**Background**

University and pilot-line cleanrooms coat silicon wafers with photoresist and bake them in a fume hood before and after exposure. They need a benchtop photoresist baking hot plate that one person can load by hand. We expect to sell 300 a year.

**Goals**

- Take single wafers of 100, 150 and 200 mm, supported out to the rim, in a repeatable place, and handled with flat tweezers from the front.
- Hold any set temperature up to 250 °C, and reach 250 °C from a 20 °C room within 15 minutes.
- Keep the temperature under a 200 mm wafer even within 4% of the set value.
- Shield the wafer from the hood's draught while solvent vapour escapes.
- Open with one hand and at most 12 N, and stay open wherever it is left.
- Let a technician inspect the heating parts without opening the mains housing.

**Constraints**

- Closed, at most 300 mm deep, 250 mm wide and 240 mm high, over everything that sticks out. Mass at most 7.5 kg.
- 230 V single phase, at most 1 kW, through an IEC 60320 C14 inlet.
- The temperature controller is a 48 x 48 mm panel unit to IEC 61554, facing the user.
- If the control fails with the heat on, something independent must stop the heating below 400 °C.
- A 0.15 litre solvent spill on the baking surface must not reach live parts.
- Protective earth to IEC 61010-1, at most 0.1 ohm to any metal that can be touched.
- PGMEA vapour, acetone and isopropanol must not attack anything near the wafer, and nothing there may shed fibres.
- Duty is eight hours a day at temperature.

The maker is a general equipment shop with machining, sheet metal, welding, printing and assembly. It has outside suppliers for castings, mouldings, extrusions, finishing and catalogue parts.

**Design reasoning**

**What the bake asks for**

The brief asks for 250 °C. I design the hot parts for 300 °C, so that overshoot has room below the safety trip. Over 280 K an aluminium plate 202 mm wide grows 202 x 23.6e-6 x 280 = 1.3 mm, so its mounting must let it slide.

An aluminium plate and its backing come to about 1.5 kg. Heating them by 230 K takes 1.5 x 0.95 x 230 = 330 kJ. At 800 W that is 7 minutes without losses, and about 8 with a mean loss of 100 W. The current is 800 / 230 = 3.5 A, well inside the inlet's rating.

**Hot above, electric below**

Side by side, the plate and the controls would not fit. With its lid, the tray round the plate is 218 mm deep, and hinges and grip add 48 mm, so 34 mm of the 300 mm remains. The controller's body needs 84 mm behind its panel. I therefore stack them: a housing 124 mm high on 18 mm feet, then an open gap of 25 mm, then the tray.

That gap could be filled with fibre insulation, but fibre sheds. Moving air in an open gap does the same work. Inside the tray a bright steel shield lies between two still air gaps, 4 mm below it and 12 mm above.

**The plate and its heater**

The plate is 6061-T6, 202 mm square and 15 mm thick. Inside its 0.5 mm chamfers 201 mm is flat, so a 200 mm wafer is carried out to its rim. Stainless steel would spread heat about ten times worse. The finish is hard anodising, which insulates, so the earth lug's seat and thread must be masked.

A silicone rubber heating mat is usually limited to little more than 200 °C. Cartridge heaters would heat in lines and, with the same 10 mm of metal over them, need a thicker plate. A round mica heater of 186 mm gives about 3.2 W/cm² over its net area and lies in a pocket 5 mm deep. The pocket's rim sheds drips below and outside the heater.

A 4 mm aluminium backing sheet presses the heater up with ten M4 screws. Each screw is tightened home on a steel sleeve, and three nickel-alloy disc springs then give 220 N. Screws tightened straight onto the sheet would lose their grip as the mica settles. The discs have 0.55 mm of travel to follow it.

**Placing and lifting the wafer**

Four alumina pins stand 3 mm high and 0.4 mm from the wafer's rim. Twelve blind holes give them three sets of places. A groove 16 mm wide and 2.5 mm deep runs in from the front and ends 40 mm from the middle, so tweezers reach 10 mm under even a 100 mm wafer, or 7 mm if its flat faces the front. Lift pins would need through holes, which would let spilt solvent down to the heater.

**Four posts that hold, seal and let go**

Each 304 post is 14 mm thick in the open gap. Its M8 neck clamps the tray's floor over a soft aluminium ring, and its 6 mm spigot passes through an 8 mm hole in the plate. The plate moves 0.7 mm at each post and has 1 mm. It slides on steatite spacers, held down by the same disc springs.

The four plate screws are reached from above. They lie in counterbores just outside the 200 mm wafer, so the plate lifts out on spare loops of lead while the housing stays shut.

**Keeping a spill out**

The tray is a folded 304 pan with welded corners. The leads leave through a standpipe that rises 5.5 mm from the floor. Up to its mouth the bare floor holds 212.8 x 210.6 x 5.5 mm, or 0.24 litre after the pipe's own volume. The shield and nuts leave about 0.21. A PTFE tube in the standpipe has four smooth bores: one for the heater's pair, one for the sensor and two for earths.

**A lid that stays where it is left**

A loose lid would have to be put down hot inside the hood. I hinge it at the rear. It is 1.2 mm steel with 76 vent holes of 3 mm, and it weighs about 0.73 kg. Its centre lies 125 mm from the pivot, so its moment is 0.73 x 9.81 x 0.125 = 0.9 N m. Two friction hinges of 0.7 N m hold 1.5 times that. Much tighter hinges would rock the unit when the lid is pushed.

Laid right back, the lid becomes a lever. With the rear feet under the floor, about 12 N down on the knob would lift the front feet, and 12 N is what the brief allows a hand. Two folded brackets therefore carry the rear feet 43 mm further back, behind the housing. The unit without its lid, 5.8 kg, then has its centre about 122 mm in front of them. The lid's centre lies 115 mm behind them and the knob 242 mm. Tipping takes (5.8 x 0.122 - 0.73 x 0.115) x 9.81 / 0.242 = 25 N.

**Control, cut-out and earth**

A thermocouple's tip lies 2.5 mm under the middle of the face. The controller pulses a solid state relay. I estimate the loss at 300 °C at 140 W, so a relay stuck on at 800 W would carry the plate far beyond 400 °C. A one-shot bimetal cut-out on the plate opens the live lead at 340 °C.

The relay loses about 4 W into a flat aluminium bar on the rear wall. Chassis, cover, tray and plate are each earthed by a lead.

**Making 300 a year**

Housing, foot brackets, tray, lid, shield and backing are laser cut, and all but the last two are then folded. Press dies would not pay back at this volume. Folding asks for one thickness per piece, an inside radius of one thickness, and holes clear of the bends.

The housing is DC01, powder coated, with masked threads and earth points. The foot brackets are 2 mm DC01, zinc plated and left bare, so that their screws earth them. The lid and tray are welded at lapped corners and polished. A laser then marks the hot-surface warning symbol on the lid's top and the tray's front wall, where a label would not last. The plate is milled from two sides. Posts and lead tube are turned, and the standpipe and relay bar are sawn from stock. Hinges, heater, spacers, springs, feet and all electrical units are bought.

**Order of assembly**

1. Press nuts and studs into the chassis and cover before coating, and nuts into the plated foot brackets. Fit brackets, feet, inlet, relay on its bar, switch, controller and mains wiring to the open chassis.
2. Build the plate upside down: heater, backing sheet, springs, thermocouple, cut-out and earth.
3. Nut the posts into the welded tray. Add lead tube, shield and spacers, thread the leads down, and screw on the plate from above.
4. Screw the posts to the cover. Lay this top beside the chassis, connect it, then lower it and fit its twelve screws.
5. Place the pins, and hang the lid.

**Check against the brief**

- **Wafers:** met. All three sizes have pin places and a flat seat out to the rim, broken only by the groove and the empty pin holes.
- **250 °C in 15 minutes:** about 8 by calculation; reaching and holding it are to be tested.
- **Evenness within 4%:** to be tested. The weak spots are the groove, where the wafer has no contact, and the outer 7 mm of a 200 mm wafer, which lie beyond the heater.
- **Draught and vapour:** the lid covers the wafer and its holes vent it; vapour removal is to be tested.
- **Opening force:** met. (0.9 + 1.4) N m / 0.25 m = 9.2 N at the knob against 12 N, with the lid shut or laid right back.
- **Stays open:** met at the hinges' rated torque, which is 1.5 times the lid's greatest moment. Whether they keep it when hot is to be tested.
- **Inspection:** met, by four screws and 110 mm of spare lead. Replacing the heater or sensor still means opening the housing, because their leads end there.
- **Size:** met, at 283 x 225 mm and 209 mm high when shut, against 300 x 250 x 240 mm. With the lid upright the knob reaches about 450 mm.
- **Mass:** met, at 6.6 kg against 7.5 kg.
- **Supply and controller:** met, with 800 + 5 = 805 W against 1 kW, a C14 inlet and a 45.3 mm panel opening.
- **Independent stop:** set at 340 °C; to be tested. Once tripped, the cut-out must be replaced.
- **Spill:** the tray holds 0.21 litre against 0.15. Its front and rear walls end 2.7 mm below the baking face, and the front one has a 12 mm notch opposite the tweezer groove, so whether a quick spill stays inside is to be tested.
- **Earth resistance:** not met as drawn. The lid is the weak spot, since it has no earth lead and relies on its hinges. A bare flexible earth strap from lid to tray must bridge them. Its fixings, and a length that follows the lid's whole swing without being pinched, have to be worked out, and its life when hot has to be tried. The resistance is to be tested on every unit.
- **Chemicals:** met inside the tray by 304, anodised aluminium, ceramic and PTFE. The hinges' black paint, just behind it, isn't shown to resist acetone; they must be bought unpainted or with a proven finish.
- **Fibres:** not met as drawn. The leads under the plate have glass braid and the cut-out's connectors have glass sleeves, which lie below the wafer but are fibre. Both need a covering without fibre, such as steatite beads and caps; on the leads it must end above the lead tube, so that they still slide when the plate is lifted. Whether it follows their tight turn into the tube has to be tried.
- **Eight-hour duty:** to be tested. At 300 °C I expect the lid and tray at 130 to 140 °C, close to the hinges' 150 °C limit. The PTFE lead tube ends 10 mm below the backing sheet with no shield between, and PTFE bears about 260 °C. If it runs hotter, its top must be ceramic. Bare steel at 130 °C burns at a touch, so lid and tray carry the hot-surface warning symbol.

Two more dangers remain. Solvent spilt on the hot plate can catch fire: before release, each solvent's ignition temperature has to be compared with the heater's expected 330 °C, and the highest setting lowered if need be. With the lid laid right back, more than about 25 N down on the knob would still lift the front feet; that limit is to be tested. The buyer must be asked what load an open lid has to bear; 17 mm of depth is left for longer brackets. The model below still lacks the lid's earth strap, the coverings without fibre and hinges shown to resist acetone, and must not be released without them.

design.py (build123d, millimetres) builds the pieces and their assembly, and ends with product, the parts list, where each made piece names the folder of its shop programs. Its other words: bodies: what moves as one, the first standing still; joins: how the copies of a body hold; joints: a tree, each at 0 in the pose drawn; after: joints that move first; holds_by: the pair that keeps a setting, or hand, or load; loose: taken away before the rest moves; stops: copies that meet at the end of a range; order: each copy with the way it comes from, and how far; show: about six seconds of the product at work; yearly: how many are made in a year; spec: the ratings, loads, sizes and flows of such a product; harnesses: wires and cables with their ends, holds and runs, cut to length. Part 1 of 2:

FILE: design.py
"""Photoresist baking hot plate: 200 x 200 face, 300 C, 230 V, 800 W. The hinges are at +x, the controls at -x."""
from math import cos, radians, sin, tan

from build123d import *


CLEAR = {3: 3.4, 4: 4.5, 5: 5.5}  # clearance holes
PITCH = {3: 0.5, 4: 0.7, 5: 0.8, 6: 1, 8: 1.25}
CLINCH = {3: (4.2, 6.3, 1.5), 4: (5.4, 7.9, 2), 5: (6.4, 8.7, 2)}  # clinch nuts: shank, body, height
SEAM, WELD_SEAM = 0.4, 0.2  # between the edges of folded sheet: left open, welded
UP, DOWN = (Align.CENTER, Align.CENTER, Align.MIN), (Align.CENTER, Align.CENTER, Align.MAX)
FLIP = Rot(180, 0, 0)


def square(half):
    return [(x, y) for x in (-half, half) for y in (-half, half)]


def polar(radius, angles):
    return [(radius * cos(radians(a)), radius * sin(radians(a))) for a in angles]


def frame(origin, z, x=None):
    return Plane(origin, x, z).location


# Housing
SIDE, STEEL = 220, 1.2
FOOT_D, FOOT_TIP, FOOT_H, FOOT_SEAT = 28, 24, 18, 5
FEET = [(x, y) for x in (-93, 125) for y in (-84, 84)]  # the rear two stand behind the housing, against tipping by the open lid
BRACKET_T, BRACKET_L, BRACKET_H, BRACKET_UP, BRACKET_PITCH = 2, 30, 30, 13, 16  # they hang on brackets
BRACKET_SCREWS = [(y + s * BRACKET_PITCH / 2, FOOT_H + BRACKET_UP) for _, y in FEET[2:] for s in (-1, 1)]
HOUSING_H, HOUSING_L, SLOPE = 124, 237, 9
DECK = FOOT_H + HOUSING_H
NOSE = SIDE / 2 - HOUSING_L  # the cover's lower front corner
NOSE_R, HEEL_R = 5, 1.5
REAR = SIDE / 2 - 1  # the chassis' rear face
FRONT = NOSE + 5.5  # foot of its front face
CHASSIS_W, COVER_HOLE = SIDE - 2 * STEEL - 0.6, 4  # both leave room for the powder and the bends' scatter
LIP, MITRE, SCREW_IN = 15, 15, 7  # its flanges
SCREW_ROWS, FLOOR_SCREWS = (18, 108), (92, -97)  # above the floor; along it
COVER_SCREWS = [(FLOOR_SCREWS[0], FOOT_H + SCREW_IN), *[(REAR - SCREW_IN, FOOT_H + h) for h in SCREW_ROWS],
                (FLOOR_SCREWS[1], FOOT_H + SCREW_IN), *[(FRONT + h * tan(radians(SLOPE)) + SCREW_IN, FOOT_H + h) for h in SCREW_ROWS]]
VENT_L, VENT_W, VENT_PITCH, VENT_Z = 60, 2.4, 9.4, FOOT_H + 27
VENTS = {48: 8, -46: 5}  # middle of a column: slots in it
PANEL = frame((FRONT, 0, FOOT_H), (-cos(radians(SLOPE)), 0, sin(radians(SLOPE))), (0, -1, 0))

# Posts, tray and lid
POST_D, POST_H, POST_CHAMFER = 14, 25, 0.3
POST_THREAD, NECK, NECK_L, SPIGOT, SPIGOT_THREAD = 5, 8, 9, 6, 4  # screwed on the cover, nutted in the tray, and guiding the plate
POST_TAPS = {POST_THREAD: (11, 13), SPIGOT_THREAD: (9.5, 11)}  # tapped, drilled
NECK_HOLE, NECK_BORE, SEAL_T, POST_NUT_H = NECK + 0.3, NECK + 0.5, 1, 4
LID_T, TRAY_T = 1.2, 1.5
TRAY_Z = DECK + POST_H
LID, LID_H, LID_FLANGE = 218, 42, 11
LID_Z = TRAY_Z + LID_H
LID_PLAY = 1  # round the tray
TRAY_INSET = LID_T + LID_PLAY  # the rear wall alone lies flush with the lid
POSTS = [(x + TRAY_INSET / 2, y) for x, y in square(77)]  # centred under the tray
LID_HOLE, RING_STEP, RINGS, RING_HOLES = 3, 9.5, 5, 5  # each ring has five holes more than the last
HINGE_L, HINGE_W, LEAF, BARREL, KNUCKLE, HINGE_OUT = 41, 33, 5.5, 12, 18, 6.5
HINGE_PITCH, HINGE_ROW, HINGE_SEAT = 30, 12, 1.5
HINGE_Y, HINGE_Z = (-57.5, 57.5), LID_Z - 19
HINGE_SCREWS = [y + s * HINGE_PITCH / 2 for y in HINGE_Y for s in (-1, 1)]
PIVOT = (LID / 2 + HINGE_OUT, 0, HINGE_Z)
AJAR, SWING = 1, 187
KNOB_D, KNOB_L, KNOB_UP, KNOB_NOTCH = 20, 35, 18, 12  # a cool grip on the front skirt

# Heated stack
PLATE, PLATE_T, PLATE_R, PLATE_CHAMFER = 202, 15, 6, 0.5  # the flat inside the chamfers takes a whole wafer of 200
POCKET_D, POCKET_H = 194, 5  # its rim sheds drips below and outside the heater
HEATER_D, HEATER_T, BACKING_T = 186, 1, 4
SHIELD, SHIELD_T, SHIELD_WINDOW, SHIELD_WINDOW_X = 190, 0.8, (140, 32), 15
SPACER_D, SPACER_H = 14, 12
FLOOR_Z = TRAY_Z + TRAY_T
SHIELD_Z = FLOOR_Z + POST_NUT_H
PLATE_Z = SHIELD_Z + SHIELD_T + SPACER_H
SEAT_Z, FACE_Z = PLATE_Z + POCKET_H, PLATE_Z + PLATE_T
BACKING_Z = SEAT_Z - HEATER_T - BACKING_T
# Each clamp and plate screw is tightened on a sleeve or spigot. Its three discs then give 220 N, 0.55 from slack and 0.5 from flat.
DISC, DISCS, DISCS_FITTED, DISC_WASHER_T = (12.5, 6.2, 0.5, 0.85), 3, 2, 1  # DIN 2093 B: outside, bore, thick, free
SLEEVE_L = HEATER_T + BACKING_T + DISC_WASHER_T + DISCS_FITTED
CLAMPS, CLAMP_HOLE = square(25) + polar(72, range(30, 360, 60)), 7
GROWTH_HOLE, MOUNT_BORE, MOUNT_DEPTH = 8, 16, 6  # the plate grows 0.7 at each post; its screws lie outside the largest wafer
POST_L = FACE_Z - MOUNT_DEPTH + DISC_WASHER_T + DISCS_FITTED - DECK
EARTH_DISC, CUTOUT_DISC = (10, 4.2, 0.6, 0.85), (7, 3.2, 0.6, 0.85)  # tightened flat, they follow the hot aluminium's creep
EARTH_SCREW, TRAY_STUD, STUD_FLANGE = (0, 50), (-42, 0), 1
LEAD_X, LEAD_Y, LEAD_R, LEAD_L = 8, -40, 2, 10  # the heater's two insulated posts, which its leads leave sideways
CUTOUT_X, CUTOUT_PITCH, CUTOUT_H, CUTOUT_TAB = 50, 24, 12, 16
TAB_W, TAB_T, TAB_GRIP, RECEPTACLE_L = 6.3, 0.8, 8, 19  # DIN 46244
CUTOUT_SCREWS = [(CUTOUT_X, s * CUTOUT_PITCH / 2) for s in (-1, 1)]
SENSOR_WINDOW, CUTOUT_WINDOW, LEAD_WINDOW, EARTH_WINDOW = 16, (22, 36), (28, 12), (15, 40)
PLATE_TAPS = {3: (CUTOUT_SCREWS, 5.5, 6.5), 4: ([*CLAMPS, EARTH_SCREW], 7.2, 8.3), 6: ([(0, 0)], 6.5, 8)}  # places, tapped, drilled
SENSOR_THREAD, SENSOR_TIP, SENSOR_HEX, SENSOR_TAIL = 5, 7.5, 9, 13

# The leads' way down
PIPE_D, PIPE_WALL, PIPE_UP, PIPE_DOWN = 25, 1.5, 5.5, 5  # the tray holds 0.24 l below its mouth
PIPE_HOLE, PIPE_L, GROMMET_HOLE = PIPE_D + 0.2, PIPE_DOWN + POST_H + TRAY_T + PIPE_UP, 30
TUBE_D, TUBE_END, TUBE_CHAMFER = PIPE_D - 2 * PIPE_WALL - 0.4, 1.5, 0.5  # it has room to grow
TUBE_L, TUBE_TOP = PIPE_L + 2 * TUBE_END, FLOOR_Z + PIPE_UP + TUBE_END
TUBE_BORES = {3.5: [(0, 0), *polar(7, (135, 225))], 6: polar(6.3, [315])}  # sensor, plate's earth, tray's earth; the heater's sleeved pair

# Wafer
WAFER_D, WAFER_T, WAFER_FLAT = 150, 0.675, 57.5  # SEMI M1
STOP_D, STOP_L, STOP_HOLE, STOP_DEPTH, STOP_PLAY, STOP_ANGLE = 3, 8, 3.1, 5, 0.8, 35
STOPS = {d: polar((d + STOP_PLAY + STOP_D) / 2, [a + s * STOP_ANGLE for a in (0, 180) for s in (-1, 1)]) for d in (100, 150, 200)}  # for each wafer
GROOVE_W, GROOVE_DEPTH, GROOVE_END = 16, 2.5, -40  # tweezers reach under the wafer from the front

# Mains parts
INLET = frame((REAR, 0, FOOT_H + 23), (1, 0, 0), (0, 1, 0))
INLET_W, INLET_H, INLET_T, INLET_PITCH, INLET_CUT, INLET_BACK = 44, 33, 3, 36, (27.5, 31), 24
INLET_PINS, INLET_TAB = [(-7, 4), (7, 4), (0, 8)], 8  # IEC 60320 C14, from outside: live left, neutral right, earth above
SINK_Z, SINK_PITCH = FOOT_H + 80, 55
SINK_W, SINK_L, SINK_BASE = 70, 70, 8
SINK = frame((REAR - STEEL, 0, SINK_Z), (-1, 0, 0), (0, 0, 1))
RELAY_DROP = 10  # its screws pass under the sink's
RELAY = SINK * Pos(-RELAY_DROP, 0, SINK_BASE) * Rot(0, 0, 90)  # lying, with room for lugs at both ends: load at -y, control at +y
RELAY_PITCH, RELAY_BASE, RELAY_SEAT, RELAY_TERMINALS = 47.6, 3, 14, (24.3, 12.7)
SINK_TAPS = [*[(-RELAY_DROP, s * RELAY_PITCH / 2, 4) for s in (-1, 1)], *[(0, s * SINK_PITCH / 2, 3) for s in (-1, 1)]]
CONTROLLER, CONTROLLER_CUT = PANEL * Pos(-30, 68), 45.3  # IEC 61554, 48 x 48
CONTROLLER_BODY, CONTROLLER_DEPTH, TERMINAL_X, TERMINAL_PITCH = 44.4, 84, 17.7, 6.2
SWITCH, SWITCH_CUT, SWITCH_DEPTH = PANEL * Pos(50, 68) * Rot(0, 0, 90), (19.2, 22), 12.5
SWITCH_TABS, SWITCH_TAB = [(0, -5.5), (0, 5.5), (7, -5.5), (7, 5.5)], 7.5  # in and out of two poles
STUD_D, LOCK_T, NUT_H = 4, 0.5, 3.2
LUG_T, LUG_L, LUG_BARREL = 0.8, 12, 3.2  # DIN 46234 4-1, for wire of 1 mm2
FLOOR_STUD, COVER_STUD = (50, 40), (-24, -60)

# What holds the wiring
CLIP_BORE, SENSOR_D, CLIP_T, CLIP_W, CLIP_REACH = 6, 3, 1.2, 10, 8
TRUNK_Y = -70  # the mains run along the floor, on the switch's side
FLOOR_CLIPS = {(32, TRUNK_Y - CLIP_REACH - CLIP_BORE / 2): -90, (-8, 77): 85, (-34, 81): -100}  # stud and turn: mains, heater's loop, sensor's loop
COVER_CLIPS = {(29, -24): -20, (30, 45): -50}  # heater's loop, sensor's loop
TIE_REACH, TIE_SADDLE, TIE_H, TIE_SLOT = 12, 6, 5, (4, 1.4)
PLUG_X, PLUG_Y, PLUG_ROOM = 5, -13, 35  # the heater's plug pair lies on the floor, with room for fingers up to each tie
TIE_MOUNTS = {(-22, TRUNK_Y - TIE_REACH): -90, **{(PLUG_X - TIE_REACH, PLUG_Y + s * PLUG_ROOM): 180 for s in (-1, 1)}}  # mains, socket, plug


def edge_at(origin, outward, inside):
    """Where a bend starts on a sheet's outer face: x along it, y outward, z to the inside of the bend."""
    return frame(origin, inside, Vector(outward).cross(Vector(inside)))


def beyond(edge, t, angle=90):
    """Where that bend ends. Every bend has an inside radius of one thickness."""
    return edge * Pos(0, 0, 2 * t) * Rot(angle, 0, 0) * Pos(0, 0, -2 * t)


def flange(edge, t, width, height, wing=0, rake=(0, 0), radii=(1, 1), angle=90):
    """A bend and its flat. Wings widen it along the bend, to close a box's corner; rake draws its far corners in."""
    half = width / 2 + wing
    with BuildPart() as bent:
        with BuildSketch(Plane.XZ):
            Rectangle(width + 4 * wing, t, align=(Align.CENTER, Align.MIN))
        revolve(axis=Axis((0, 0, 2 * t), (1, 0, 0)), revolution_arc=angle)
        if wing:
            for share in (0, 0.5, 1):
                with BuildSketch(beyond(Location(), t, share * angle) * Pos(0, 0, t / 2) * Rot(90, 0, 0)):
                    Rectangle(width + 2 * share * wing, 2 * t)
            loft(ruled=True, mode=Mode.INTERSECT)
        with BuildSketch(Plane(beyond(Location(), t, angle))) as flat:
            Polygon((-half, 0), (half, 0), (half - rake[1], height), (rake[0] - half, height), align=None)
            for corner, radius in zip(flat.vertices().group_by(Axis.Y)[-1].sort_by(Axis.X), radii):
                if radius:
                    fillet(flat.vertices().sort_by_distance(corner)[0], radius)
        extrude(amount=t)
    return edge * bent.part


def make_chassis():
    t, bend = STEEL, 2 * STEEL
    wide, high, lip = CHASSIS_W - 2 * bend, HOUSING_H - t - SEAM, LIP - bend
    steep, shallow = (bend * tan(radians(45 + s * SLOPE / 2)) for s in (1, -1))
    start, end = FRONT + steep, REAR - bend
    walls = [(edge_at((end, 0, FOOT_H), (1, 0, 0), (0, 0, 1)), high - 2 * bend, 90),
             (edge_at((start, 0, FOOT_H), (-1, 0, 0), (0, 0, 1)), high / cos(radians(SLOPE)) - steep - shallow, 90 + SLOPE)]
    with BuildPart() as chassis:
        with Locations(((start + end) / 2, 0, FOOT_H)):
            Box(end - start, wide, t, align=UP)
        for s in (-1, 1):
            side = edge_at(((start + end) / 2, s * wide / 2, FOOT_H), (0, s, 0), (0, 0, 1))
            add(flange(side, t, end - start - 2 * SEAM, lip, rake=(MITRE, MITRE)))
        for foot, long, angle in walls:  # rear and front, each with a lip under the cover and one at each side
            wall = beyond(foot, t, angle)
            add(flange(foot, t, wide, long, radii=(), angle=angle))
            add(flange(wall * Pos(0, long), t, wide - 2 * SEAM, lip, angle=180 - angle))
            for s, rake in ((-1, (MITRE, 0)), (1, (0, MITRE))):
                add(flange(wall * Pos(s * wide / 2, long / 2) * Rot(0, 0, -90 * s), t, long - 2 * SEAM, lip, rake=rake))
        with BuildSketch(Plane.XZ):
            with Locations(COVER_SCREWS):
                Circle(CLINCH[3][0] / 2)
        extrude(amount=SIDE, both=True, mode=Mode.SUBTRACT)
        with BuildSketch(Plane.XY.offset(FOOT_H)):
            with Locations(FEET[:2]):
                Circle(CLINCH[5][0] / 2)
            with Locations(FLOOR_STUD, *FLOOR_CLIPS, *TIE_MOUNTS):
                Circle(STUD_D / 2)
        with BuildSketch(Plane.YZ.offset(REAR)):
            with Locations(BRACKET_SCREWS):
                Circle(CLINCH[4][0] / 2)
        with BuildSketch(INLET):
            RectangleRounded(*INLET_CUT, 2)
            with GridLocations(INLET_PITCH, 0, 2, 1):
                Circle(CLEAR[3] / 2)
        with BuildSketch(SINK):
            with GridLocations(0, SINK_PITCH, 1, 2):
                Circle(CLEAR[3] / 2)
        with BuildSketch(CONTROLLER):
            Rectangle(CONTROLLER_CUT, CONTROLLER_CUT)
        with BuildSketch(SWITCH):
            Rectangle(*SWITCH_CUT)
        extrude(amount=2 * t, both=True, mode=Mode.SUBTRACT)
    return chassis.part


def make_foot_bracket():  # its upright leg is screwed to the chassis' rear wall
    t, bend = BRACKET_T, 2 * BRACKET_T
    with BuildPart() as bracket:
        with Locations((bend, 0)):
            Box(BRACKET_L - bend, FOOT_D, t, align=(Align.MIN, Align.CENTER, Align.MIN))
        fillet(bracket.edges().filter_by(Axis.Z).group_by(Axis.X)[-1], 10)
        add(flange(edge_at((bend, 0, 0), (-1, 0, 0), (0, 0, 1)), t, FOOT_D, BRACKET_H - bend, radii=(4, 4)))
        with BuildSketch():
            with Locations((FEET[-1][0] - REAR, 0)):
                Circle(CLINCH[5][0] / 2)
        with BuildSketch(Plane.YZ):
            with Locations([(s * BRACKET_PITCH / 2, BRACKET_UP) for s in (-1, 1)]):
                Circle(CLEAR[4] / 2)
        extrude(amount=t, both=True, mode=Mode.SUBTRACT)
    return bracket.part


def make_cover():
    t, bend = STEEL, 2 * STEEL
    drop = HOUSING_H - bend
    rake = drop * tan(radians(SLOPE))
    long = HOUSING_L - rake
    middle = SIDE / 2 - long / 2
    with BuildPart() as cover:
        with Locations((middle, 0, DECK)):
            Box(long, SIDE - 2 * bend, t, align=DOWN)
        side = edge_at((middle, bend - SIDE / 2, DECK), (0, -1, 0), (0, 0, -1))
        add(flange(side, t, long, drop, rake=(-rake, 0), radii=(NOSE_R, HEEL_R)))
        mirror(about=Plane.XZ)
        with BuildSketch(Plane.XZ):
            with Locations(COVER_SCREWS):
                Circle(COVER_HOLE / 2)
            with Locations([(x, VENT_Z + k * VENT_PITCH) for x, count in VENTS.items() for k in range(count)]):
                SlotOverall(VENT_L, VENT_W)
        extrude(amount=SIDE, both=True, mode=Mode.SUBTRACT)
        with BuildSketch(Plane.XY.offset(DECK)):
            Circle(GROMMET_HOLE / 2)
            with Locations(POSTS):
                Circle(CLEAR[POST_THREAD] / 2)
            with Locations(COVER_STUD, *COVER_CLIPS):
                Circle(STUD_D / 2)
        extrude(amount=-t, mode=Mode.SUBTRACT)
    return cover.part


def make_tray():  # a drip pan: its four corners are TIG welded tight and dressed; the weld metal and the hot-surface symbol, lasered on the front wall, are not drawn
    t, bend = TRAY_T, 2 * TRAY_T
    long, wide = LID - TRAY_INSET - 2 * bend, LID - 2 * TRAY_INSET - 2 * bend
    with BuildPart() as tray:
        with Locations((TRAY_INSET / 2, 0)):
            Box(long, wide, t, align=UP)
        for s in (-1, 1):
            end = edge_at((TRAY_INSET / 2 + s * long / 2, 0, 0), (s, 0, 0), (0, 0, 1))
            add(flange(end, t, wide, LID_H - LID_FLANGE - SEAM - bend, wing=bend, radii=()))
            side = edge_at((TRAY_INSET / 2, s * wide / 2, 0), (0, s, 0), (0, 0, 1))
            add(flange(side, t, long, LID_H - LID_T - bend, wing=t - WELD_SEAM, radii=(4, 4)))  # the shut lid rests on these
        with BuildSketch():
            Circle(PIPE_HOLE / 2)
            with Locations(POSTS):
                Circle(NECK_HOLE / 2)
        with BuildSketch(Plane.YZ.offset(TRAY_INSET + t / 2 - LID / 2)):  # passes the knob's screw
            with Locations((0, KNOB_UP + LID_H / 2)):
                SlotCenterToCenter(LID_H, KNOB_NOTCH, rotation=90)
        with BuildSketch(Plane.YZ.offset(LID / 2)):
            with Locations([(y, HINGE_Z - HINGE_ROW - TRAY_Z) for y in HINGE_SCREWS]):
                Circle(CLINCH[4][0] / 2)
        extrude(amount=t, both=True, mode=Mode.SUBTRACT)
    return tray.part


def make_lid():  # its four corners are TIG welded and polished; the weld metal and the hot-surface symbol, lasered on the top, are not drawn
    t, bend = LID_T, 2 * LID_T
    top = LID - 2 * bend
    skirts = {0: (LID_FLANGE, t - WELD_SEAM), 90: (LID_H, bend), 180: (LID_H, t - WELD_SEAM), 270: (LID_H, bend)}  # depth, wing
    with BuildPart() as lid:
        Box(top, top, t, align=DOWN)
        for turn, (depth, wing) in skirts.items():
            add(flange(Rot(0, 0, turn) * edge_at((top / 2, 0, 0), (1, 0, 0), (0, 0, -1)), t, top, depth - bend, wing, radii=(1, 1) if wing == bend else ()))
        with BuildSketch():  # vents for the solvent
            Circle(LID_HOLE / 2)
            for ring in range(1, RINGS + 1):
                with PolarLocations(ring * RING_STEP, ring * RING_HOLES, start_angle=180):
                    Circle(LID_HOLE / 2)
        with BuildSketch(Plane.YZ.offset(LID / 2)):
            with Locations([(y, HINGE_Z + HINGE_ROW - LID_Z) for y in HINGE_SCREWS]):
                Circle(CLEAR[4] / 2)
        with BuildSketch(Plane.YZ.offset(t - LID / 2)):  # for the knob
            with Locations((0, KNOB_UP - LID_H)):
                Circle(CLEAR[4] / 2)
        extrude(amount=-t, mode=Mode.SUBTRACT)
    return lid.part


def make_post():
    with BuildPart() as post:
        for d, high in ((POST_D, POST_H - SEAL_T), (NECK, POST_H - SEAL_T + NECK_L), (SPIGOT, POST_L)):
            Cylinder(d / 2, high, align=UP)
        with Locations((0, 0, POST_H - SEAL_T + NECK_L)):
            Cone(NECK / 2, SPIGOT / 2, (NECK - SPIGOT) / 2, align=UP)
        chamfer(post.edges().filter_by(GeomType.CIRCLE).group_by(SortBy.RADIUS)[-1], POST_CHAMFER)
        for at, (d, (tapped, drilled)) in zip((Location(), Pos(0, 0, POST_L) * FLIP), POST_TAPS.items()):  # both blind
            with Locations(at):
                Cylinder(d / 2, tapped, align=UP, mode=Mode.SUBTRACT)
                Cylinder((d - PITCH[d]) / 2, drilled, align=UP, mode=Mode.SUBTRACT)
    return post.part


def make_standpipe():  # welded into the tray's floor, it keeps a spill out of the housing
    return make_ring(PIPE_D, PIPE_D - 2 * PIPE_WALL, PIPE_L)


def make_lead_tube():  # fills the standpipe; mains, earths and sensor slide in bores of their own
    with BuildPart() as tube:
        Cylinder(TUBE_D / 2, TUBE_L, align=DOWN)
        chamfer(tube.edges().sort_by(Axis.Z)[0], TUBE_CHAMFER)
        Cylinder(PIPE_D / 2, TUBE_END, align=DOWN)
        for d, places in TUBE_BORES.items():
            with Locations(places):
                Hole(d / 2)
    return tube.part


def make_hot_plate():  # no hole under a wafer goes through
    with BuildPart() as plate:
        with BuildSketch():
            RectangleRounded(PLATE, PLATE, PLATE_R)
        extrude(amount=PLATE_T)
        chamfer(plate.edges().filter_by(Plane.XY), PLATE_CHAMFER)
        Cylinder(POCKET_D / 2, POCKET_H, align=UP, mode=Mode.SUBTRACT)
        for d, (places, tapped, drilled) in PLATE_TAPS.items():
            with Locations([(x, y, POCKET_H) for x, y in places]):
                Cylinder(d / 2, tapped, align=UP, mode=Mode.SUBTRACT)
                Cylinder((d - PITCH[d]) / 2, drilled, align=UP, mode=Mode.SUBTRACT)
        with Locations([(x, y, PLATE_T) for x, y in POSTS]):
            CounterBoreHole(GROWTH_HOLE / 2, MOUNT_BORE / 2, MOUNT_DEPTH)
        with Locations([(x, y, PLATE_T) for places in STOPS.values() for x, y in places]):
            Hole(STOP_HOLE / 2, STOP_DEPTH)
        with BuildSketch(Plane.XY.offset(PLATE_T)):
            with Locations((GROOVE_END - PLATE / 2, 0)):
                SlotOverall(PLATE, GROOVE_W)
        extrude(amount=-GROOVE_DEPTH, mode=Mode.SUBTRACT)
    return plate.part


def heater_outline():
    with BuildSketch() as outline:
        Circle(HEATER_D / 2)
        Circle(SENSOR_WINDOW / 2, mode=Mode.SUBTRACT)
        with Locations((CUTOUT_X, 0)):
            RectangleRounded(*CUTOUT_WINDOW, 4, mode=Mode.SUBTRACT)
        with Locations((EARTH_SCREW[0], EARTH_SCREW[1] - LUG_L)):  # the earth lug sits on the plate itself
            RectangleRounded(*EARTH_WINDOW, 4, mode=Mode.SUBTRACT)
        with Locations(CLAMPS):
            Circle(CLAMP_HOLE / 2, mode=Mode.SUBTRACT)
    return outline.sketch


def make_backing_sheet():  # of aluminium, it grows with the plate and drags no screw
    with BuildPart() as backing:
        with BuildSketch():
            add(heater_outline())
            with Locations((0, LEAD_Y)):
                RectangleRounded(*LEAD_WINDOW, 4, mode=Mode.SUBTRACT)
        extrude(amount=BACKING_T)
    return backing.part


def make_heat_shield():  # bright sheet between two still air gaps: it insulates and sheds nothing
    with BuildPart() as shield:
        with BuildSketch():
            RectangleRounded(SHIELD, SHIELD, PLATE_R)
            with Locations((SHIELD_WINDOW_X, 0)):
                RectangleRounded(*SHIELD_WINDOW, 10, mode=Mode.SUBTRACT)
            with Locations(POSTS):
                Circle(NECK_BORE / 2, mode=Mode.SUBTRACT)
        extrude(amount=SHIELD_T)
    return shield.part


def make_heat_sink():  # flat bar that spreads the relay's 4 W into the rear wall
    with BuildPart() as sink:
        Box(SINK_L, SINK_W, SINK_BASE, align=UP)
        for x, y, d in SINK_TAPS:
            with Locations((x, y)):
                Hole(d / 2)
    return sink.part


# Bought units
def make_hinge_leaf(side):  # the friction discs and the pin's nut are not drawn
    """The pin runs along x. The upper leaf (1) has the middle knuckle, the lower (-1) the outer two."""
    outer = (HINGE_L - KNUCKLE) / 2 - 0.3
    knuckles = [(-KNUCKLE / 2, KNUCKLE)] if side > 0 else [(-HINGE_L / 2, outer), (HINGE_L / 2 - outer, outer)]
    root = BARREL / 2 + 0.7
    with BuildPart() as leaf:
        with Locations((0, side * (HINGE_W / 2 + root) / 2, -HINGE_OUT)):
            Box(HINGE_L, HINGE_W / 2 - root, LEAF, align=UP)
        fillet(leaf.edges().filter_by(Axis.Z).sort_by(lambda e: side * e.center().Y)[-2:], 2)
        for start, long in knuckles:
            with BuildSketch(Plane.YZ.offset(start)):
                Circle(BARREL / 2)
                with Locations((side * (root + 2) / 2, LEAF / 2 - HINGE_OUT)):
                    Rectangle(root - 2, LEAF)
                Circle(2.05, mode=Mode.SUBTRACT)
            extrude(amount=long)
        with Locations([(s * HINGE_PITCH / 2, side * HINGE_ROW, LEAF - HINGE_OUT) for s in (-1, 1)]):
            CounterBoreHole(CLEAR[4] / 2, 3.7, LEAF - HINGE_SEAT)
        if side < 0:
            with Locations(Pos(-HINGE_L / 2) * Rot(0, 90, 0)):
                Cylinder(4.2, 3.5, align=UP, mode=Mode.SUBTRACT)  # for the adjusting screw's head
    return leaf.part


def make_knob():
    with BuildPart() as knob:
        Cylinder(KNOB_D / 2 - 3, KNOB_L, align=UP)
        with Locations((0, 0, KNOB_L)):
            Cylinder(KNOB_D / 2, 10, align=DOWN)
        fillet(knob.edges().filter_by(GeomType.CIRCLE).sort_by(SortBy.RADIUS)[-2:], 2.5)
        Cylinder(2, 10, align=UP, mode=Mode.SUBTRACT)
    return knob.part


def make_foot():  # its moulded-in washer is not drawn
    with BuildPart() as foot:
        Cone(FOOT_TIP / 2, FOOT_D / 2, FOOT_H, align=UP)
        fillet(foot.edges().group_by(Axis.Z)[0], 2)
        with Locations(Rot(180, 0, 0)):
            CounterBoreHole(CLEAR[5] / 2, 5.5, FOOT_H - FOOT_SEAT)
    return foot.part


def make_inlet():
    face, mouth = INLET_T + 1.5, INLET_PINS[0][1] + 2
    with BuildPart() as inlet:
        with BuildSketch() as ears:
            Polygon(*[(s * x, s * y) for s in (1, -1) for x, y in ((INLET_W / 2 + 0.5, 0), (15, INLET_H / 2), (-15, INLET_H / 2))], align=None)
            fillet(ears.vertices(), 4)
        extrude(amount=INLET_T)
        with BuildSketch():
            RectangleRounded(INLET_CUT[0] + 1, INLET_H - 1, 2)
        extrude(amount=face)
        with BuildSketch():
            RectangleRounded(INLET_CUT[0] - 0.4, INLET_CUT[1] - 0.4, 2.3)
        extrude(amount=-INLET_BACK)
        with BuildSketch(Plane.XY.offset(face)):  # IEC 60320 C14
            with Locations((0, mouth)):
                Polygon((-12.3, -8.3), (12.3, -8.3), (12.3, 3.3), (7.3, 8.3), (-7.3, 8.3), (-12.3, 3.3), align=None)
        extrude(amount=-16.5, mode=Mode.SUBTRACT)
        with BuildSketch(Plane.XY.offset(face)):  # seam round the fuse drawer
            with Locations((0, -9)):
                Rectangle(25, 11)
                Rectangle(24.2, 10.2, mode=Mode.SUBTRACT)
        extrude(amount=-1.5, mode=Mode.SUBTRACT)
        add(make_inlet_pins(), mode=Mode.SUBTRACT)
        with Locations([(s * INLET_PITCH / 2, 0, INLET_T) for s in (-1, 1)]):
            CounterSinkHole(CLEAR[3] / 2, 2.75, counter_sink_angle=90)
    return inlet.part


def make_inlet_pins():
    with BuildPart() as pins:
        for (x, y), lead in zip(INLET_PINS, (0, 0, 3)):  # IEC 60320 C14: the earth pin meets first
            with Locations((x, y, -INLET_BACK)):
                Box(2, 4, INLET_BACK + lead, align=UP)
                Box(0.8, 4.8, INLET_TAB, align=DOWN)
        with Locations([(x, y, -INLET_BACK + 6) for x, y in INLET_PINS]):
            Box(3, 5, 2)  # collars, moulded in
        chamfer(pins.edges().filter_by_position(Axis.Z, -1, 4), 0.6)
    return pins.part


def make_heater():
    with BuildPart() as heater:
        extrude(heater_outline(), HEATER_T)
        with Locations((-LEAD_X, LEAD_Y), (LEAD_X, LEAD_Y)):
            Cylinder(LEAD_R, LEAD_L, align=DOWN)
    return heater.part


def make_thermocouple():
    with BuildPart() as probe:
        with BuildSketch():
            RegularPolygon(5, 6, major_radius=False)
        extrude(amount=-SENSOR_HEX)
        Cylinder(3, SENSOR_THREAD, align=UP)
        Cylinder(2.4, SENSOR_TIP, align=UP)
        Cylinder(2.2, SENSOR_TAIL, align=DOWN)
    return probe.part


def make_cutout():  # its tabs are bent flat, to clear the tray
    with BuildPart() as cutout:
        with BuildSketch():
            SlotOverall(CUTOUT_PITCH + 8, 8, rotation=90)
            with GridLocations(0, CUTOUT_PITCH, 1, 2):
                Circle(CLEAR[3] / 2, mode=Mode.SUBTRACT)
        extrude(amount=0.8)
        Cylinder(8.1, 4.5, align=UP)
        Cylinder(7.5, CUTOUT_H, align=UP)
        with Locations([(s * (CUTOUT_TAB - 7), 0, CUTOUT_H) for s in (-1, 1)]):
            Box(14, TAB_W, TAB_T, align=UP)
    return cutout.part


def make_receptacle():  # its glass sleeve is not drawn
    with BuildPart() as receptacle:
        with BuildSketch(Plane.YZ):
            RectangleRounded(TAB_W + 1.2, 2.8, 1)
        extrude(amount=TAB_GRIP + 2)
        with BuildSketch(Plane.YZ):
            Circle(1.3)
        extrude(amount=RECEPTACLE_L)
        Box(2 * TAB_GRIP, TAB_W, TAB_T - 0.05, mode=Mode.SUBTRACT)  # its curled sides pinch the tab
    return receptacle.part


def make_grommet():  # its bore is stretched over the standpipe
    with BuildPart() as grommet:
        with Locations((0, 0, -STEEL / 2)):
            with Locations((0, 0, STEEL / 2), Pos(0, 0, -STEEL / 2) * FLIP):
                Cylinder(GROMMET_HOLE / 2 + 3.5, 2.2, align=UP)
            fillet(grommet.edges().filter_by(GeomType.CIRCLE), 0.8)
            Cylinder(GROMMET_HOLE / 2, STEEL)
            Hole(PIPE_D / 2 - 0.5)
    return grommet.part


def make_relay_base():
    with BuildPart() as base:
        with BuildSketch():
            RectangleRounded(60, 45, 2)
            with GridLocations(RELAY_PITCH, 0, 2, 1):
                Circle(CLEAR[4] / 2, mode=Mode.SUBTRACT)
        extrude(amount=RELAY_BASE)
    return base.part


def make_relay_body():
    with BuildPart() as body:
        with BuildSketch(Plane.XY.offset(RELAY_BASE)):
            RectangleRounded(59, 44, 2)
            with GridLocations(RELAY_PITCH + 10, 0, 2, 1):
                SlotOverall(20, 10, mode=Mode.SUBTRACT)
        extrude(amount=20)
        with Locations((0, 0, RELAY_SEAT)), GridLocations(RELAY_PITCH + 6, 2 * RELAY_TERMINALS[1], 2, 2):
            Box(17, 11, 20, align=UP, mode=Mode.SUBTRACT)
    return body.part


def make_terminals(x_pitch, y_pitch, rows, d):  # two columns of screw terminals
    with BuildPart() as terminals:
        with GridLocations(x_pitch, y_pitch, 2, rows):
            Box(d + 2, d, 1, align=UP)
            Cylinder(d / 2 - 0.2, 3, align=UP)
    return terminals.part


def make_controller():
    with BuildPart() as case:
        Box(48, 48, 11, align=UP)
        chamfer(case.edges().group_by(Axis.Z)[-1], 1.5)
        with Locations((0, 6, 11)):
            Box(41, 31, 1.2, mode=Mode.SUBTRACT)  # window
        with Locations((0, -17, 11)), GridLocations(10, 0, 4, 1):
            Box(8, 5, 1.2)  # keys: set, shift, down, up
        Box(CONTROLLER_BODY, CONTROLLER_BODY, CONTROLLER_DEPTH, align=DOWN)
        with Locations((0, 0, -CONTROLLER_DEPTH)), GridLocations(2 * TERMINAL_X, TERMINAL_PITCH, 2, 6):
            Box(10, 5.3, 5, align=UP, mode=Mode.SUBTRACT)
    return case.part


def make_controller_clamp():
    with BuildPart() as clamp:
        with BuildSketch(Plane.XY.offset(-STEEL)):
            Rectangle(CONTROLLER_BODY + 4, CONTROLLER_BODY + 4)
            Rectangle(CONTROLLER_BODY, CONTROLLER_BODY, mode=Mode.SUBTRACT)
        extrude(amount=-10)
    return clamp.part


def make_controller_digits():  # plate temperature above, set point below
    with BuildPart() as digits:
        with BuildSketch(Plane.XY.offset(10.4)):
            with Locations((0, 6)), GridLocations(9, 14, 4, 2):
                with GridLocations(0, 4.8, 1, 3):
                    Rectangle(3, 1.4)
                with GridLocations(4.6, 5.5, 2, 2):
                    Rectangle(1.4, 5.2)
        extrude(amount=0.2)
    return digits.part


def make_switch():
    long, wide = SWITCH_CUT
    with BuildPart() as housing:
        Box(long + 1.8, wide + 2, 2, align=UP)
        Box(long - 0.3, wide - 0.3, SWITCH_DEPTH, align=DOWN)
        with BuildSketch(Plane.XZ):  # snap wedges
            Polygon((long / 2 - 0.2, -STEEL), (long / 2 - 0.2, -8), (long / 2 + 0.5, -STEEL), align=None)
            mirror(about=Plane.YZ)
        extrude(amount=5, both=True)
        with Locations((0, 0, -4.6)):
            Box(long - 2.3, wide - 1.7, 10, align=UP, mode=Mode.SUBTRACT)
        with Locations(Pos(0, 0, 1) * Rot(90, 0, 0)):
            Cylinder(0.65, wide - 0.8, mode=Mode.SUBTRACT)
        with Locations([(x, y, -SWITCH_DEPTH) for x, y in SWITCH_TABS]):
            Box(0.8, 4.8, SWITCH_TAB, align=DOWN)
    return housing.part


def make_switch_rocker():
    with BuildPart() as rocker:
        with BuildSketch(Plane.XZ):
            Circle(8.3)
            Polygon((0, 1.3), (-9, 2.9), (-9, -2), (9, -2), (9, 2.9), align=None, mode=Mode.INTERSECT)
        extrude(amount=SWITCH_CUT[1] / 2 - 1, both=True)
        Cylinder(0.6, SWITCH_CUT[1] - 0.9, rotation=(90, 0, 0))
    return rocker.part


def make_lug():
    with BuildPart() as lug:
        with BuildSketch():
            Circle(4)
            Rectangle(8, 3, align=(Align.MIN, Align.CENTER))
            Circle(2.15, mode=Mode.SUBTRACT)
        extrude(amount=LUG_T)
        with Locations(Pos(LUG_L, 0, LUG_BARREL / 2) * Rot(0, -90, 0)):
            Cylinder(LUG_BARREL / 2, 5, align=UP)
            Cylinder(0.8, 4, align=UP, mode=Mode.SUBTRACT)
    return lug.part


def make_clip(bore):  # its two legs are drawn as one
    with BuildPart() as clip:
        with BuildSketch(Plane.XZ):
            with Locations((CLIP_W / 2, 0)):
                Rectangle(CLIP_REACH + bore / 2 + CLIP_W / 2, 2 * CLIP_T, align=(Align.MAX, Align.MIN))
            with Locations((-CLIP_REACH - bore / 2, bore / 2 + CLIP_T)):
                Circle(bore / 2 + CLIP_T)
                Circle(bore / 2, mode=Mode.SUBTRACT)
        extrude(amount=CLIP_W / 2, both=True)
        Hole(CLEAR[4] / 2)
    return clip.part


def make_tie_mount():  # a tab for the stud, and a saddle that the tie passes under
    with BuildPart() as mount:
        with Locations((-TIE_REACH / 2, 0)):
            Box(TIE_REACH, CLIP_W, 2 * CLIP_T, align=UP)
        Cylinder(CLIP_W / 2, 2 * CLIP_T, align=UP)
        with Locations((-TIE_REACH, 0)):
            Box(TIE_SADDLE, CLIP_W, TIE_H, align=UP)
            with Locations((0, 0, 2 * CLIP_T)):
                Box(TIE_SADDLE, *TIE_SLOT, align=UP, mode=Mode.SUBTRACT)
        fillet(mount.edges().group_by(Axis.Z)[-1], 0.5)
        Hole(CLEAR[4] / 2)
    return mount.part


def make_stop_pin():
    with BuildPart() as pin:
        Cylinder(STOP_D / 2, STOP_L, align=UP)
        chamfer(pin.edges().filter_by(GeomType.CIRCLE), 0.5)
    return pin.part


def make_wafer():
    with BuildPart() as wafer:
        Cylinder(WAFER_D / 2, WAFER_T, align=UP)
        split(bisect_by=Plane.YZ.offset(-(WAFER_D ** 2 - WAFER_FLAT ** 2) ** 0.5 / 2))
    return wafer.part


# Fasteners
def make_screw(d, length, head, high, crown, key=0):
    """A head rounded by crown, with a hexagon socket or, without a key, a cross recess."""
    with BuildPart() as screw:
        Cylinder(head / 2, high, align=UP)
        fillet(screw.edges().group_by(Axis.Z)[-1], crown)
        Cylinder(d / 2, length, align=DOWN)
        with BuildSketch(Plane.XY.offset(high)):
            if key:
                RegularPolygon(key / 2, 6, major_radius=False)
            else:
                Rectangle(d, d / 4)
                Rectangle(d / 4, d)
        extrude(amount=-0.6 * high, mode=Mode.SUBTRACT)
    return screw.part


def make_inlet_screw():
    with BuildPart() as screw:
        Cone(1.5, 2.75, 1.25, align=DOWN)
        Cylinder(1.5, 10, align=DOWN)
        Box(3, 0.75, 2, mode=Mode.SUBTRACT)
        Box(0.75, 3, 2, mode=Mode.SUBTRACT)
    return screw.part


def make_nut(d, flats, high):
    with BuildPart() as nut:
        with BuildSketch():
            RegularPolygon(flats / 2, 6, major_radius=False)
            Circle(d / 2, mode=Mode.SUBTRACT)
        extrude(amount=high)
    return nut.part


def make_clinch_nut(d):
    shank, body, high = CLINCH[d]
    with BuildPart() as nut:
        Cylinder(body / 2, high, align=UP)
        Cylinder(shank / 2, 0.9, align=DOWN)
        Hole(d / 2)
    return nut.part


def make_lock_washer():
    with BuildPart() as washer:
        add(make_ring(8, 4.3, LOCK_T))
        with PolarLocations(4, 11):
            Box(2, 0.6, 2, mode=Mode.SUBTRACT)
    return washer.part


def make_weld_stud():
    with BuildPart() as stud:
        Cylinder(2.75, STUD_FLANGE, align=UP)
        Cylinder(STUD_D / 2, 10, align=UP)
    return stud.part


def make_discs(outside, bore, t, free, count=1):  # facing in turn, each drawn unloaded: the screw's head presses them down
    with BuildPart() as discs:
        with BuildSketch(Plane.XZ):
            for k in range(count):
                low, high = (bore / 2, outside / 2) if k % 2 else (outside / 2, bore / 2)
                with Locations((0, k * DISCS_FITTED / DISCS)):
                    Polygon((low, 0), (low, t), (high, free), (high, free - t), align=None)
        revolve(axis=Axis.Z)
    return discs.part


def make_ring(outside, bore, high):
    with BuildPart() as ring:
        Cylinder(outside / 2, high, align=UP)
        if bore:
            Hole(bore / 2)
    return ring.part


# Places
OPEN = Pos(PIVOT) * Rot(0, AJAR, 0) * Pos(PIVOT).inverse()  # carries what is on the lid
HINGES = [frame((PIVOT[0], y, HINGE_Z), (1, 0, 0), (0, 1, 0)) for y in HINGE_Y]
LOWER, UPPER = ([frame((LID / 2, y, HINGE_Z + s * HINGE_ROW), (1, 0, 0), (0, 1, 0)) for y in HINGE_SCREWS] for s in (-1, 1))
KNOB = OPEN * frame((-LID / 2, 0, TRAY_Z + KNOB_UP), (-1, 0, 0), (0, 1, 0))
KNOB_SEAT = KNOB * Pos(0, 0, -LID_T) * FLIP
SIDES = [frame((x, s * SIDE / 2, z), (0, s, 0), (1, 0, 0)) for s in (-1, 1) for x, z in COVER_SCREWS]
EARS = [INLET * Pos(s * INLET_PITCH / 2, 0) for s in (-1, 1)]
BRACKET_SEATS = [frame((REAR + BRACKET_T, y, z), (1, 0, 0), (0, 1, 0)) for y, z in BRACKET_SCREWS]
STUDS = [Pos(*FLOOR_STUD, FOOT_H), Pos(*COVER_STUD, DECK) * FLIP]
# The supply's earth has the first nut of the chassis' stud to itself, and the cover's lead the second.
BONDS = [(STUDS[0] * Pos(0, 0, STEEL), [-120]), (STUDS[0] * Pos(0, 0, STEEL + LOCK_T + LUG_T + NUT_H), [180]), (STUDS[1] * Pos(0, 0, STEEL), [0, -100, -55])]
LUGS = [seat * Pos(0, 0, LOCK_T + k * LUG_T) * Rot(0, 0, turn) for seat, turns in BONDS for k, turn in enumerate(turns)]
TRAY_LUG, PLATE_LUG = Pos(*TRAY_STUD, FLOOR_Z + STUD_FLANGE), Pos(*EARTH_SCREW, SEAT_Z) * FLIP * Rot(0, 0, 90)
trunk_clip, *low_clips = (Pos(x, y, FOOT_H + STEEL) * Rot(0, 0, turn) for (x, y), turn in FLOOR_CLIPS.items())
high_clips = [Pos(x, y, DECK - STEEL) * Rot(0, 0, turn) * FLIP for (x, y), turn in COVER_CLIPS.items()]
MOUNTS = [Pos(x, y, FOOT_H + STEEL) * Rot(0, 0, turn) for (x, y), turn in TIE_MOUNTS.items()]
CLIPS = [trunk_clip, *low_clips, *high_clips, *MOUNTS]
CABLE_CLIPS, SENSOR_CLIPS = [trunk_clip, low_clips[0], high_clips[0]], [low_clips[1], high_clips[1]]
BACKING_SEATS = [Pos(x, y, BACKING_Z) * FLIP for x, y in CLAMPS]
PLATE_SEATS = [Pos(x, y, FACE_Z - MOUNT_DEPTH) for x, y in POSTS]
CUTOUT = Pos(CUTOUT_X, 0, SEAT_Z) * FLIP
CUTOUT_SEATS = [Pos(x, y, SEAT_Z - 0.8) * FLIP for x, y in CUTOUT_SCREWS]
RECEPTACLES = [CUTOUT * Rot(0, 0, turn) * Pos(CUTOUT_TAB - TAB_GRIP, 0, CUTOUT_H + TAB_T / 2) for turn in (0, 180)]
ROCKER = SWITCH * Pos(0, 0, 1)

if __name__ == "__main__":
    m3, m4, m5 = make_screw(3, 6, 5.6, 2.4, 1.6), make_screw(4, 10, 7.6, 2.2, 1.8, 2.5), make_screw(5, 10, 9.5, 2.75, 2.3, 3)
    m4_short, m4_long = (make_screw(4, length, 7.6, 2.2, 1.8, 2.5) for length in (8, 14))
    washer, lock_washer, discs = make_ring(9, 4.3, 0.8), make_lock_washer(), make_discs(*DISC, DISCS)
    post, foot, lug, stud = make_post(), make_foot(), make_lug(), make_ring(STUD_D, 0, 12)
    assembly = Compound(children=[
        make_chassis(),  # Chassis-1
        make_cover(),  # Cover-1
        *[Pos(x, y, DECK) * post for x, y in POSTS],  # Post
        Pos(0, 0, DECK - PIPE_DOWN) * make_standpipe(),  # Standpipe-1
        Pos(0, 0, TUBE_TOP) * make_lead_tube(),  # Lead tube-1
        Pos(0, 0, TRAY_Z) * make_tray(),  # Tray-1
        OPEN * Pos(0, 0, LID_Z) * make_lid(),  # Lid-1
        Pos(0, 0, PLATE_Z) * make_hot_plate(),  # Hot plate-1
        Pos(0, 0, BACKING_Z) * make_backing_sheet(),  # Backing sheet-1
        Pos(0, 0, SHIELD_Z) * make_heat_shield(),  # Heat shield-1
        SINK * make_heat_sink(),  # Heat sink-1
        *[at * make_hinge_leaf(-1) for at in HINGES],  # Hinge lower leaf
        *[OPEN * at * make_hinge_leaf(1) for at in HINGES],  # Hinge upper leaf
        *[at * Pos(3.5 - HINGE_L / 2) * Rot(0, -90, 0) * make_screw(4, HINGE_L - 4, 8, 3.1, 2) for at in HINGES],  # Hinge pin
        *[at * Pos(0, 0, HINGE_SEAT) * make_screw(4, 6, 7, 4, 0.4, 3) for at in LOWER],  # Hinge screw
        *[OPEN * at * Pos(0, 0, HINGE_SEAT) * make_screw(4, 8, 7, 4, 0.4, 3) for at in UPPER],  # Lid screw
        *[at * Pos(0, 0, -TRAY_T) * FLIP * make_clinch_nut(4) for at in LOWER],  # Tray nut
        *[OPEN * at * Pos(0, 0, -LID_T) * FLIP * make_nut(4, 7, 4.2) for at in UPPER],  # Lid nut
        KNOB * make_knob(),  # Knob-1
        KNOB_SEAT * Pos(0, 0, LOCK_T) * m4,  # Knob screw-1
        *[Pos(x, y) * foot for x, y in FEET],  # Foot
        *[Pos(x, y, FOOT_H - FOOT_SEAT) * FLIP * m5 for x, y in FEET],  # Foot screw
        *[Pos(x, y, FOOT_H + (STEEL if x < 0 else BRACKET_T)) * make_clinch_nut(5) for x, y in FEET],  # Foot nut
        *[Pos(REAR, y, FOOT_H) * make_foot_bracket() for _, y in FEET[2:]],  # Foot bracket
        *[at * m4_short for at in BRACKET_SEATS],  # Bracket screw
        *[at * Pos(0, 0, -BRACKET_T - STEEL) * FLIP * make_clinch_nut(4) for at in BRACKET_SEATS],  # Bracket nut
        *[at * m3 for at in SIDES],  # Cover screw
        *[at * Pos(0, 0, (CHASSIS_W - SIDE) / 2 - STEEL) * FLIP * make_clinch_nut(3) for at in SIDES],  # Chassis nut
        *[Pos(x, y, DECK - STEEL) * FLIP * m5 for x, y in POSTS],  # Post screw
        *[Pos(x, y, TRAY_Z - SEAL_T) * make_ring(POST_D, NECK_BORE, SEAL_T) for x, y in POSTS],  # Post seal
        *[Pos(x, y, FLOOR_Z) * make_nut(NECK, 13, POST_NUT_H) for x, y in POSTS],  # Post nut
        *[Pos(x, y, PLATE_Z - SPACER_H) * make_ring(SPACER_D, NECK_BORE, SPACER_H) for x, y in POSTS],  # Spacer
        Pos(0, 0, DECK) * make_grommet(),  # Grommet-1
        Pos(0, 0, SEAT_Z - HEATER_T) * make_heater(),  # Heater-1
        *[Pos(x, y, SEAT_Z - SLEEVE_L) * make_ring(SPIGOT, 4.3, SLEEVE_L) for x, y in CLAMPS],  # Sleeve
        *[at * make_ring(14, 6.4, DISC_WASHER_T) for at in BACKING_SEATS + PLATE_SEATS],  # Disc washer
        *[at * Pos(0, 0, DISC_WASHER_T) * discs for at in BACKING_SEATS + PLATE_SEATS],  # Disc spring
        *[at * Pos(0, 0, DISC_WASHER_T + DISCS_FITTED) * m4_long for at in BACKING_SEATS],  # Backing screw
        *[at * Pos(0, 0, DISC_WASHER_T + DISCS_FITTED) * m4_short for at in PLATE_SEATS],  # Plate screw
        *[Pos(x, y, FACE_Z - STOP_DEPTH) * make_stop_pin() for x, y in STOPS[WAFER_D]],  # Stop pin
        Pos(0, 0, SEAT_Z) * make_thermocouple(),  # Thermocouple-1
        CUTOUT * make_cutout(),  # Thermal cutout-1
        *[at * make_discs(*CUTOUT_DISC) for at in CUTOUT_SEATS],  # Cutout spring
        *[at * Pos(0, 0, CUTOUT_DISC[2]) * m3 for at in CUTOUT_SEATS],  # Cutout screw
        *[at * make_receptacle() for at in RECEPTACLES],  # Receptacle
        INLET * make_inlet(),  # Inlet-1

        INLET * make_inlet_pins(),  # Inlet pins-1
        *[at * Pos(0, 0, INLET_T) * make_inlet_screw() for at in EARS],  # Inlet screw
        *[at * Pos(0, 0, -STEEL) * FLIP * Rot(0, 0, 90) * make_nut(3, 5.5, 4) for at in EARS],  # Inlet nut
        *[SINK * Pos(0, s * SINK_PITCH / 2, -STEEL) * FLIP * m3 for s in (-1, 1)],  # Sink screw
        RELAY * make_relay_base(),  # Relay base-1
        RELAY * make_relay_body(),  # Relay-1
        RELAY * Pos(0, 0, RELAY_SEAT) * make_terminals(*[2 * v for v in RELAY_TERMINALS], 2, 8),  # Relay terminals-1
        *[RELAY * Pos(s * RELAY_PITCH / 2, 0, RELAY_BASE) * m4 for s in (-1, 1)],  # Relay screw
        CONTROLLER * make_controller(),  # Controller-1
        CONTROLLER * make_controller_clamp(),  # Controller clamp-1
        CONTROLLER * make_controller_digits(),  # Controller digits-1
        CONTROLLER * Pos(0, 0, 5 - CONTROLLER_DEPTH) * FLIP * make_terminals(2 * TERMINAL_X, TERMINAL_PITCH, 6, 5),  # Controller terminals-1
        SWITCH * make_switch(),  # Switch-1
        ROCKER * Rot(0, -10, 0) * make_switch_rocker(),  # Switch rocker-1
        *[at * stud for at in STUDS],  # Earth stud
        Pos(*TRAY_STUD, FLOOR_Z) * make_weld_stud(),  # Tray stud-1
        *[at * lug for at in LUGS],  # Earth lug
        *[at * lug for at in (TRAY_LUG, PLATE_LUG)],  # Nickel lug
        *[at * lock_washer for at in (*[seat for seat, _ in BONDS], TRAY_LUG * Pos(0, 0, LUG_T), KNOB_SEAT)],  # Lock washer
        *[at * Pos(0, 0, LOCK_T + len(turns) * LUG_T) * make_nut(4, 7, NUT_H) for at, turns in (*BONDS, (TRAY_LUG, [0]))],  # Earth nut
        PLATE_LUG * Pos(0, 0, LUG_T) * make_ring(12, 4.3, DISC_WASHER_T),  # Earth washer-1
        PLATE_LUG * Pos(0, 0, LUG_T + DISC_WASHER_T) * make_discs(*EARTH_DISC),  # Earth spring-1
        PLATE_LUG * Pos(0, 0, LUG_T + DISC_WASHER_T + EARTH_DISC[2]) * m4_short,  # Earth screw-1
        *[at * Pos(0, 0, -STEEL) * stud for at in CLIPS],  # Clip stud
        *[at * make_clip(CLIP_BORE) for at in CABLE_CLIPS],  # Cable clip
        *[at * make_clip(SENSOR_D) for at in SENSOR_CLIPS],  # Sensor clip
        *[at * Pos(0, 0, 2 * CLIP_T) * washer for at in CLIPS],  # Clip washer
        *[at * Pos(0, 0, 2 * CLIP_T + 0.8) * make_nut(4, 7, 5) for at in CLIPS],  # Clip nut
        *[at * make_tie_mount() for at in MOUNTS],  # Tie mount
        Pos(0, 0, FACE_Z) * make_wafer(),  # Wafer-1
    ])


# Wiring
def spot(place, x=0, y=0, z=0):
    return list((place * Pos(x, y, z)).position)


def way(place, x=0, y=0, z=1):
    return list(Vector(spot(place, x, y, z)) - place.position)


def terminals(on, by, place, pins, z, out, row):
    """Insulated crimp terminals on a unit's tabs or under its screws."""
    middle = [sum(v) / len(pins) for v in zip(*pins.values())]
    return {"on": on, "by": by, "at": spot(place, *middle, z), "out": way(place, *out), "row": way(place, *row),
            "pins": {name: spot(place, x, y, z) for name, (x, y) in pins.items()}}


def tabs(on, place, z, names, places):
    return terminals(on, "spade 4.8", place, dict(zip(names, places)), z, (0, 0, -1), (0, 1, 0))


def relay(number, by):
    x, y = [(-1, -1), (-1, 1), (1, 1), (1, -1)][number - 1]  # line, load, control plus, control minus
    pin = {str(number): (x * RELAY_TERMINALS[0], y * RELAY_TERMINALS[1])}
    return terminals("Relay terminals-1", by, RELAY, pin, RELAY_SEAT + 1, (x, 0, 0), (0, 0, 1))


def controller(side, rows):
    pins = {name: (side * TERMINAL_X, row * TERMINAL_PITCH) for name, row in rows.items()}
    return terminals("Controller terminals-1", "fork M3", CONTROLLER, pins, 4 - CONTROLLER_DEPTH, (side, 0, 0), (0, 0, -1))


def ring(on, name, place):
    return {"on": on, "drawn": name, "after": name, "by": "ring M4", "at": spot(place, LUG_L, 0, LUG_BARREL / 2), "out": way(place, 1, 0, 0), "row": way(place)}


def earth(stud, k):
    return ring(f"Earth stud-{stud}", f"Earth lug-{k}", LUGS[k - 1])


def receptacle(k):
    place = RECEPTACLES[k - 1]
    return {"on": "Thermal cutout-1", "drawn": f"Receptacle-{k}", "by": "spade 6.3", "at": spot(place, RECEPTACLE_L), "out": way(place, 1, 0, 0)}


def heater_lead(x, u, v):
    return {"on": "Heater-1", "by": "lead", "at": [x + u * LEAD_R, LEAD_Y + v * LEAD_R, WIRE_Z], "out": [u, v, 0]}


def inline(side, mate):  # latched and polarised, 9 A 600 V; the shrouded socket contacts are on the supply's side
    return {"by": "Mini-Fit 2", "at": [PLUG_X, PLUG_Y, FOOT_H + STEEL + TIED_H], "out": [0, side, 0], "row": [1, 0, 0], "mates": mate}


def clipped(name, place, bore=CLIP_BORE):
    return {"by": name, "after": name, "at": spot(place, -CLIP_REACH - bore / 2, 0, bore / 2 + CLIP_T), "along": way(place, 0, 1, 0)}


def tied(k):
    return {"tie": f"Tie mount-{k}", "at": spot(MOUNTS[k - 1], -TIE_REACH, 0, TIED_H), "along": way(MOUNTS[k - 1], 0, 1, 0)}


def tube(bore):
    return [[*bore, TUBE_TOP], [*bore, TUBE_TOP - TUBE_L]]


def spare(bore, *turn):
    """Down the lead tube and round a hanging loop. With its 110 to spare, the plate lifts out and stands on its rear edge."""
    return [*tube(bore), *[[x, y, SPARE_Z + up] for (x, y), up in zip(turn, (25, 0, 25))]]


HEATER_A, CONTROLLER_A, RELAY_A = 3.5, 0.03, 0.012
LIVE, NEUTRAL, EARTH = "1 mm2 flex brown", "1 mm2 flex blue", "1 mm2 flex green-yellow"  # H05V2-K, 90 C
HOT, HOT_EARTH = "1 mm2 nickel mica glass white", "1 mm2 nickel mica glass green-yellow"  # stranded, in mica tape and glass braid, 450 C
LOOP_L = 285  # from clip to clip: the cover lifts clear of the chassis and lies on its +y side beside it, still wired
WIRE_Z, SPARE_Z, TIED_H = PLATE_Z - 4, DECK - 72, TIE_H + 3
INLET_Z, SWITCH_Z = -INLET_BACK - INLET_TAB / 2, -SWITCH_DEPTH - SWITCH_TAB / 2
THREADED = {"fitted_in_place": True}  # it goes on after the leads have passed tube and sleeve
LAST = {"after": "Earth nut-2"}  # with the cover beside the chassis, once it is earthed
(sensor_bore, plate_bore, tray_bore), (heater_bore,) = TUBE_BORES.values()
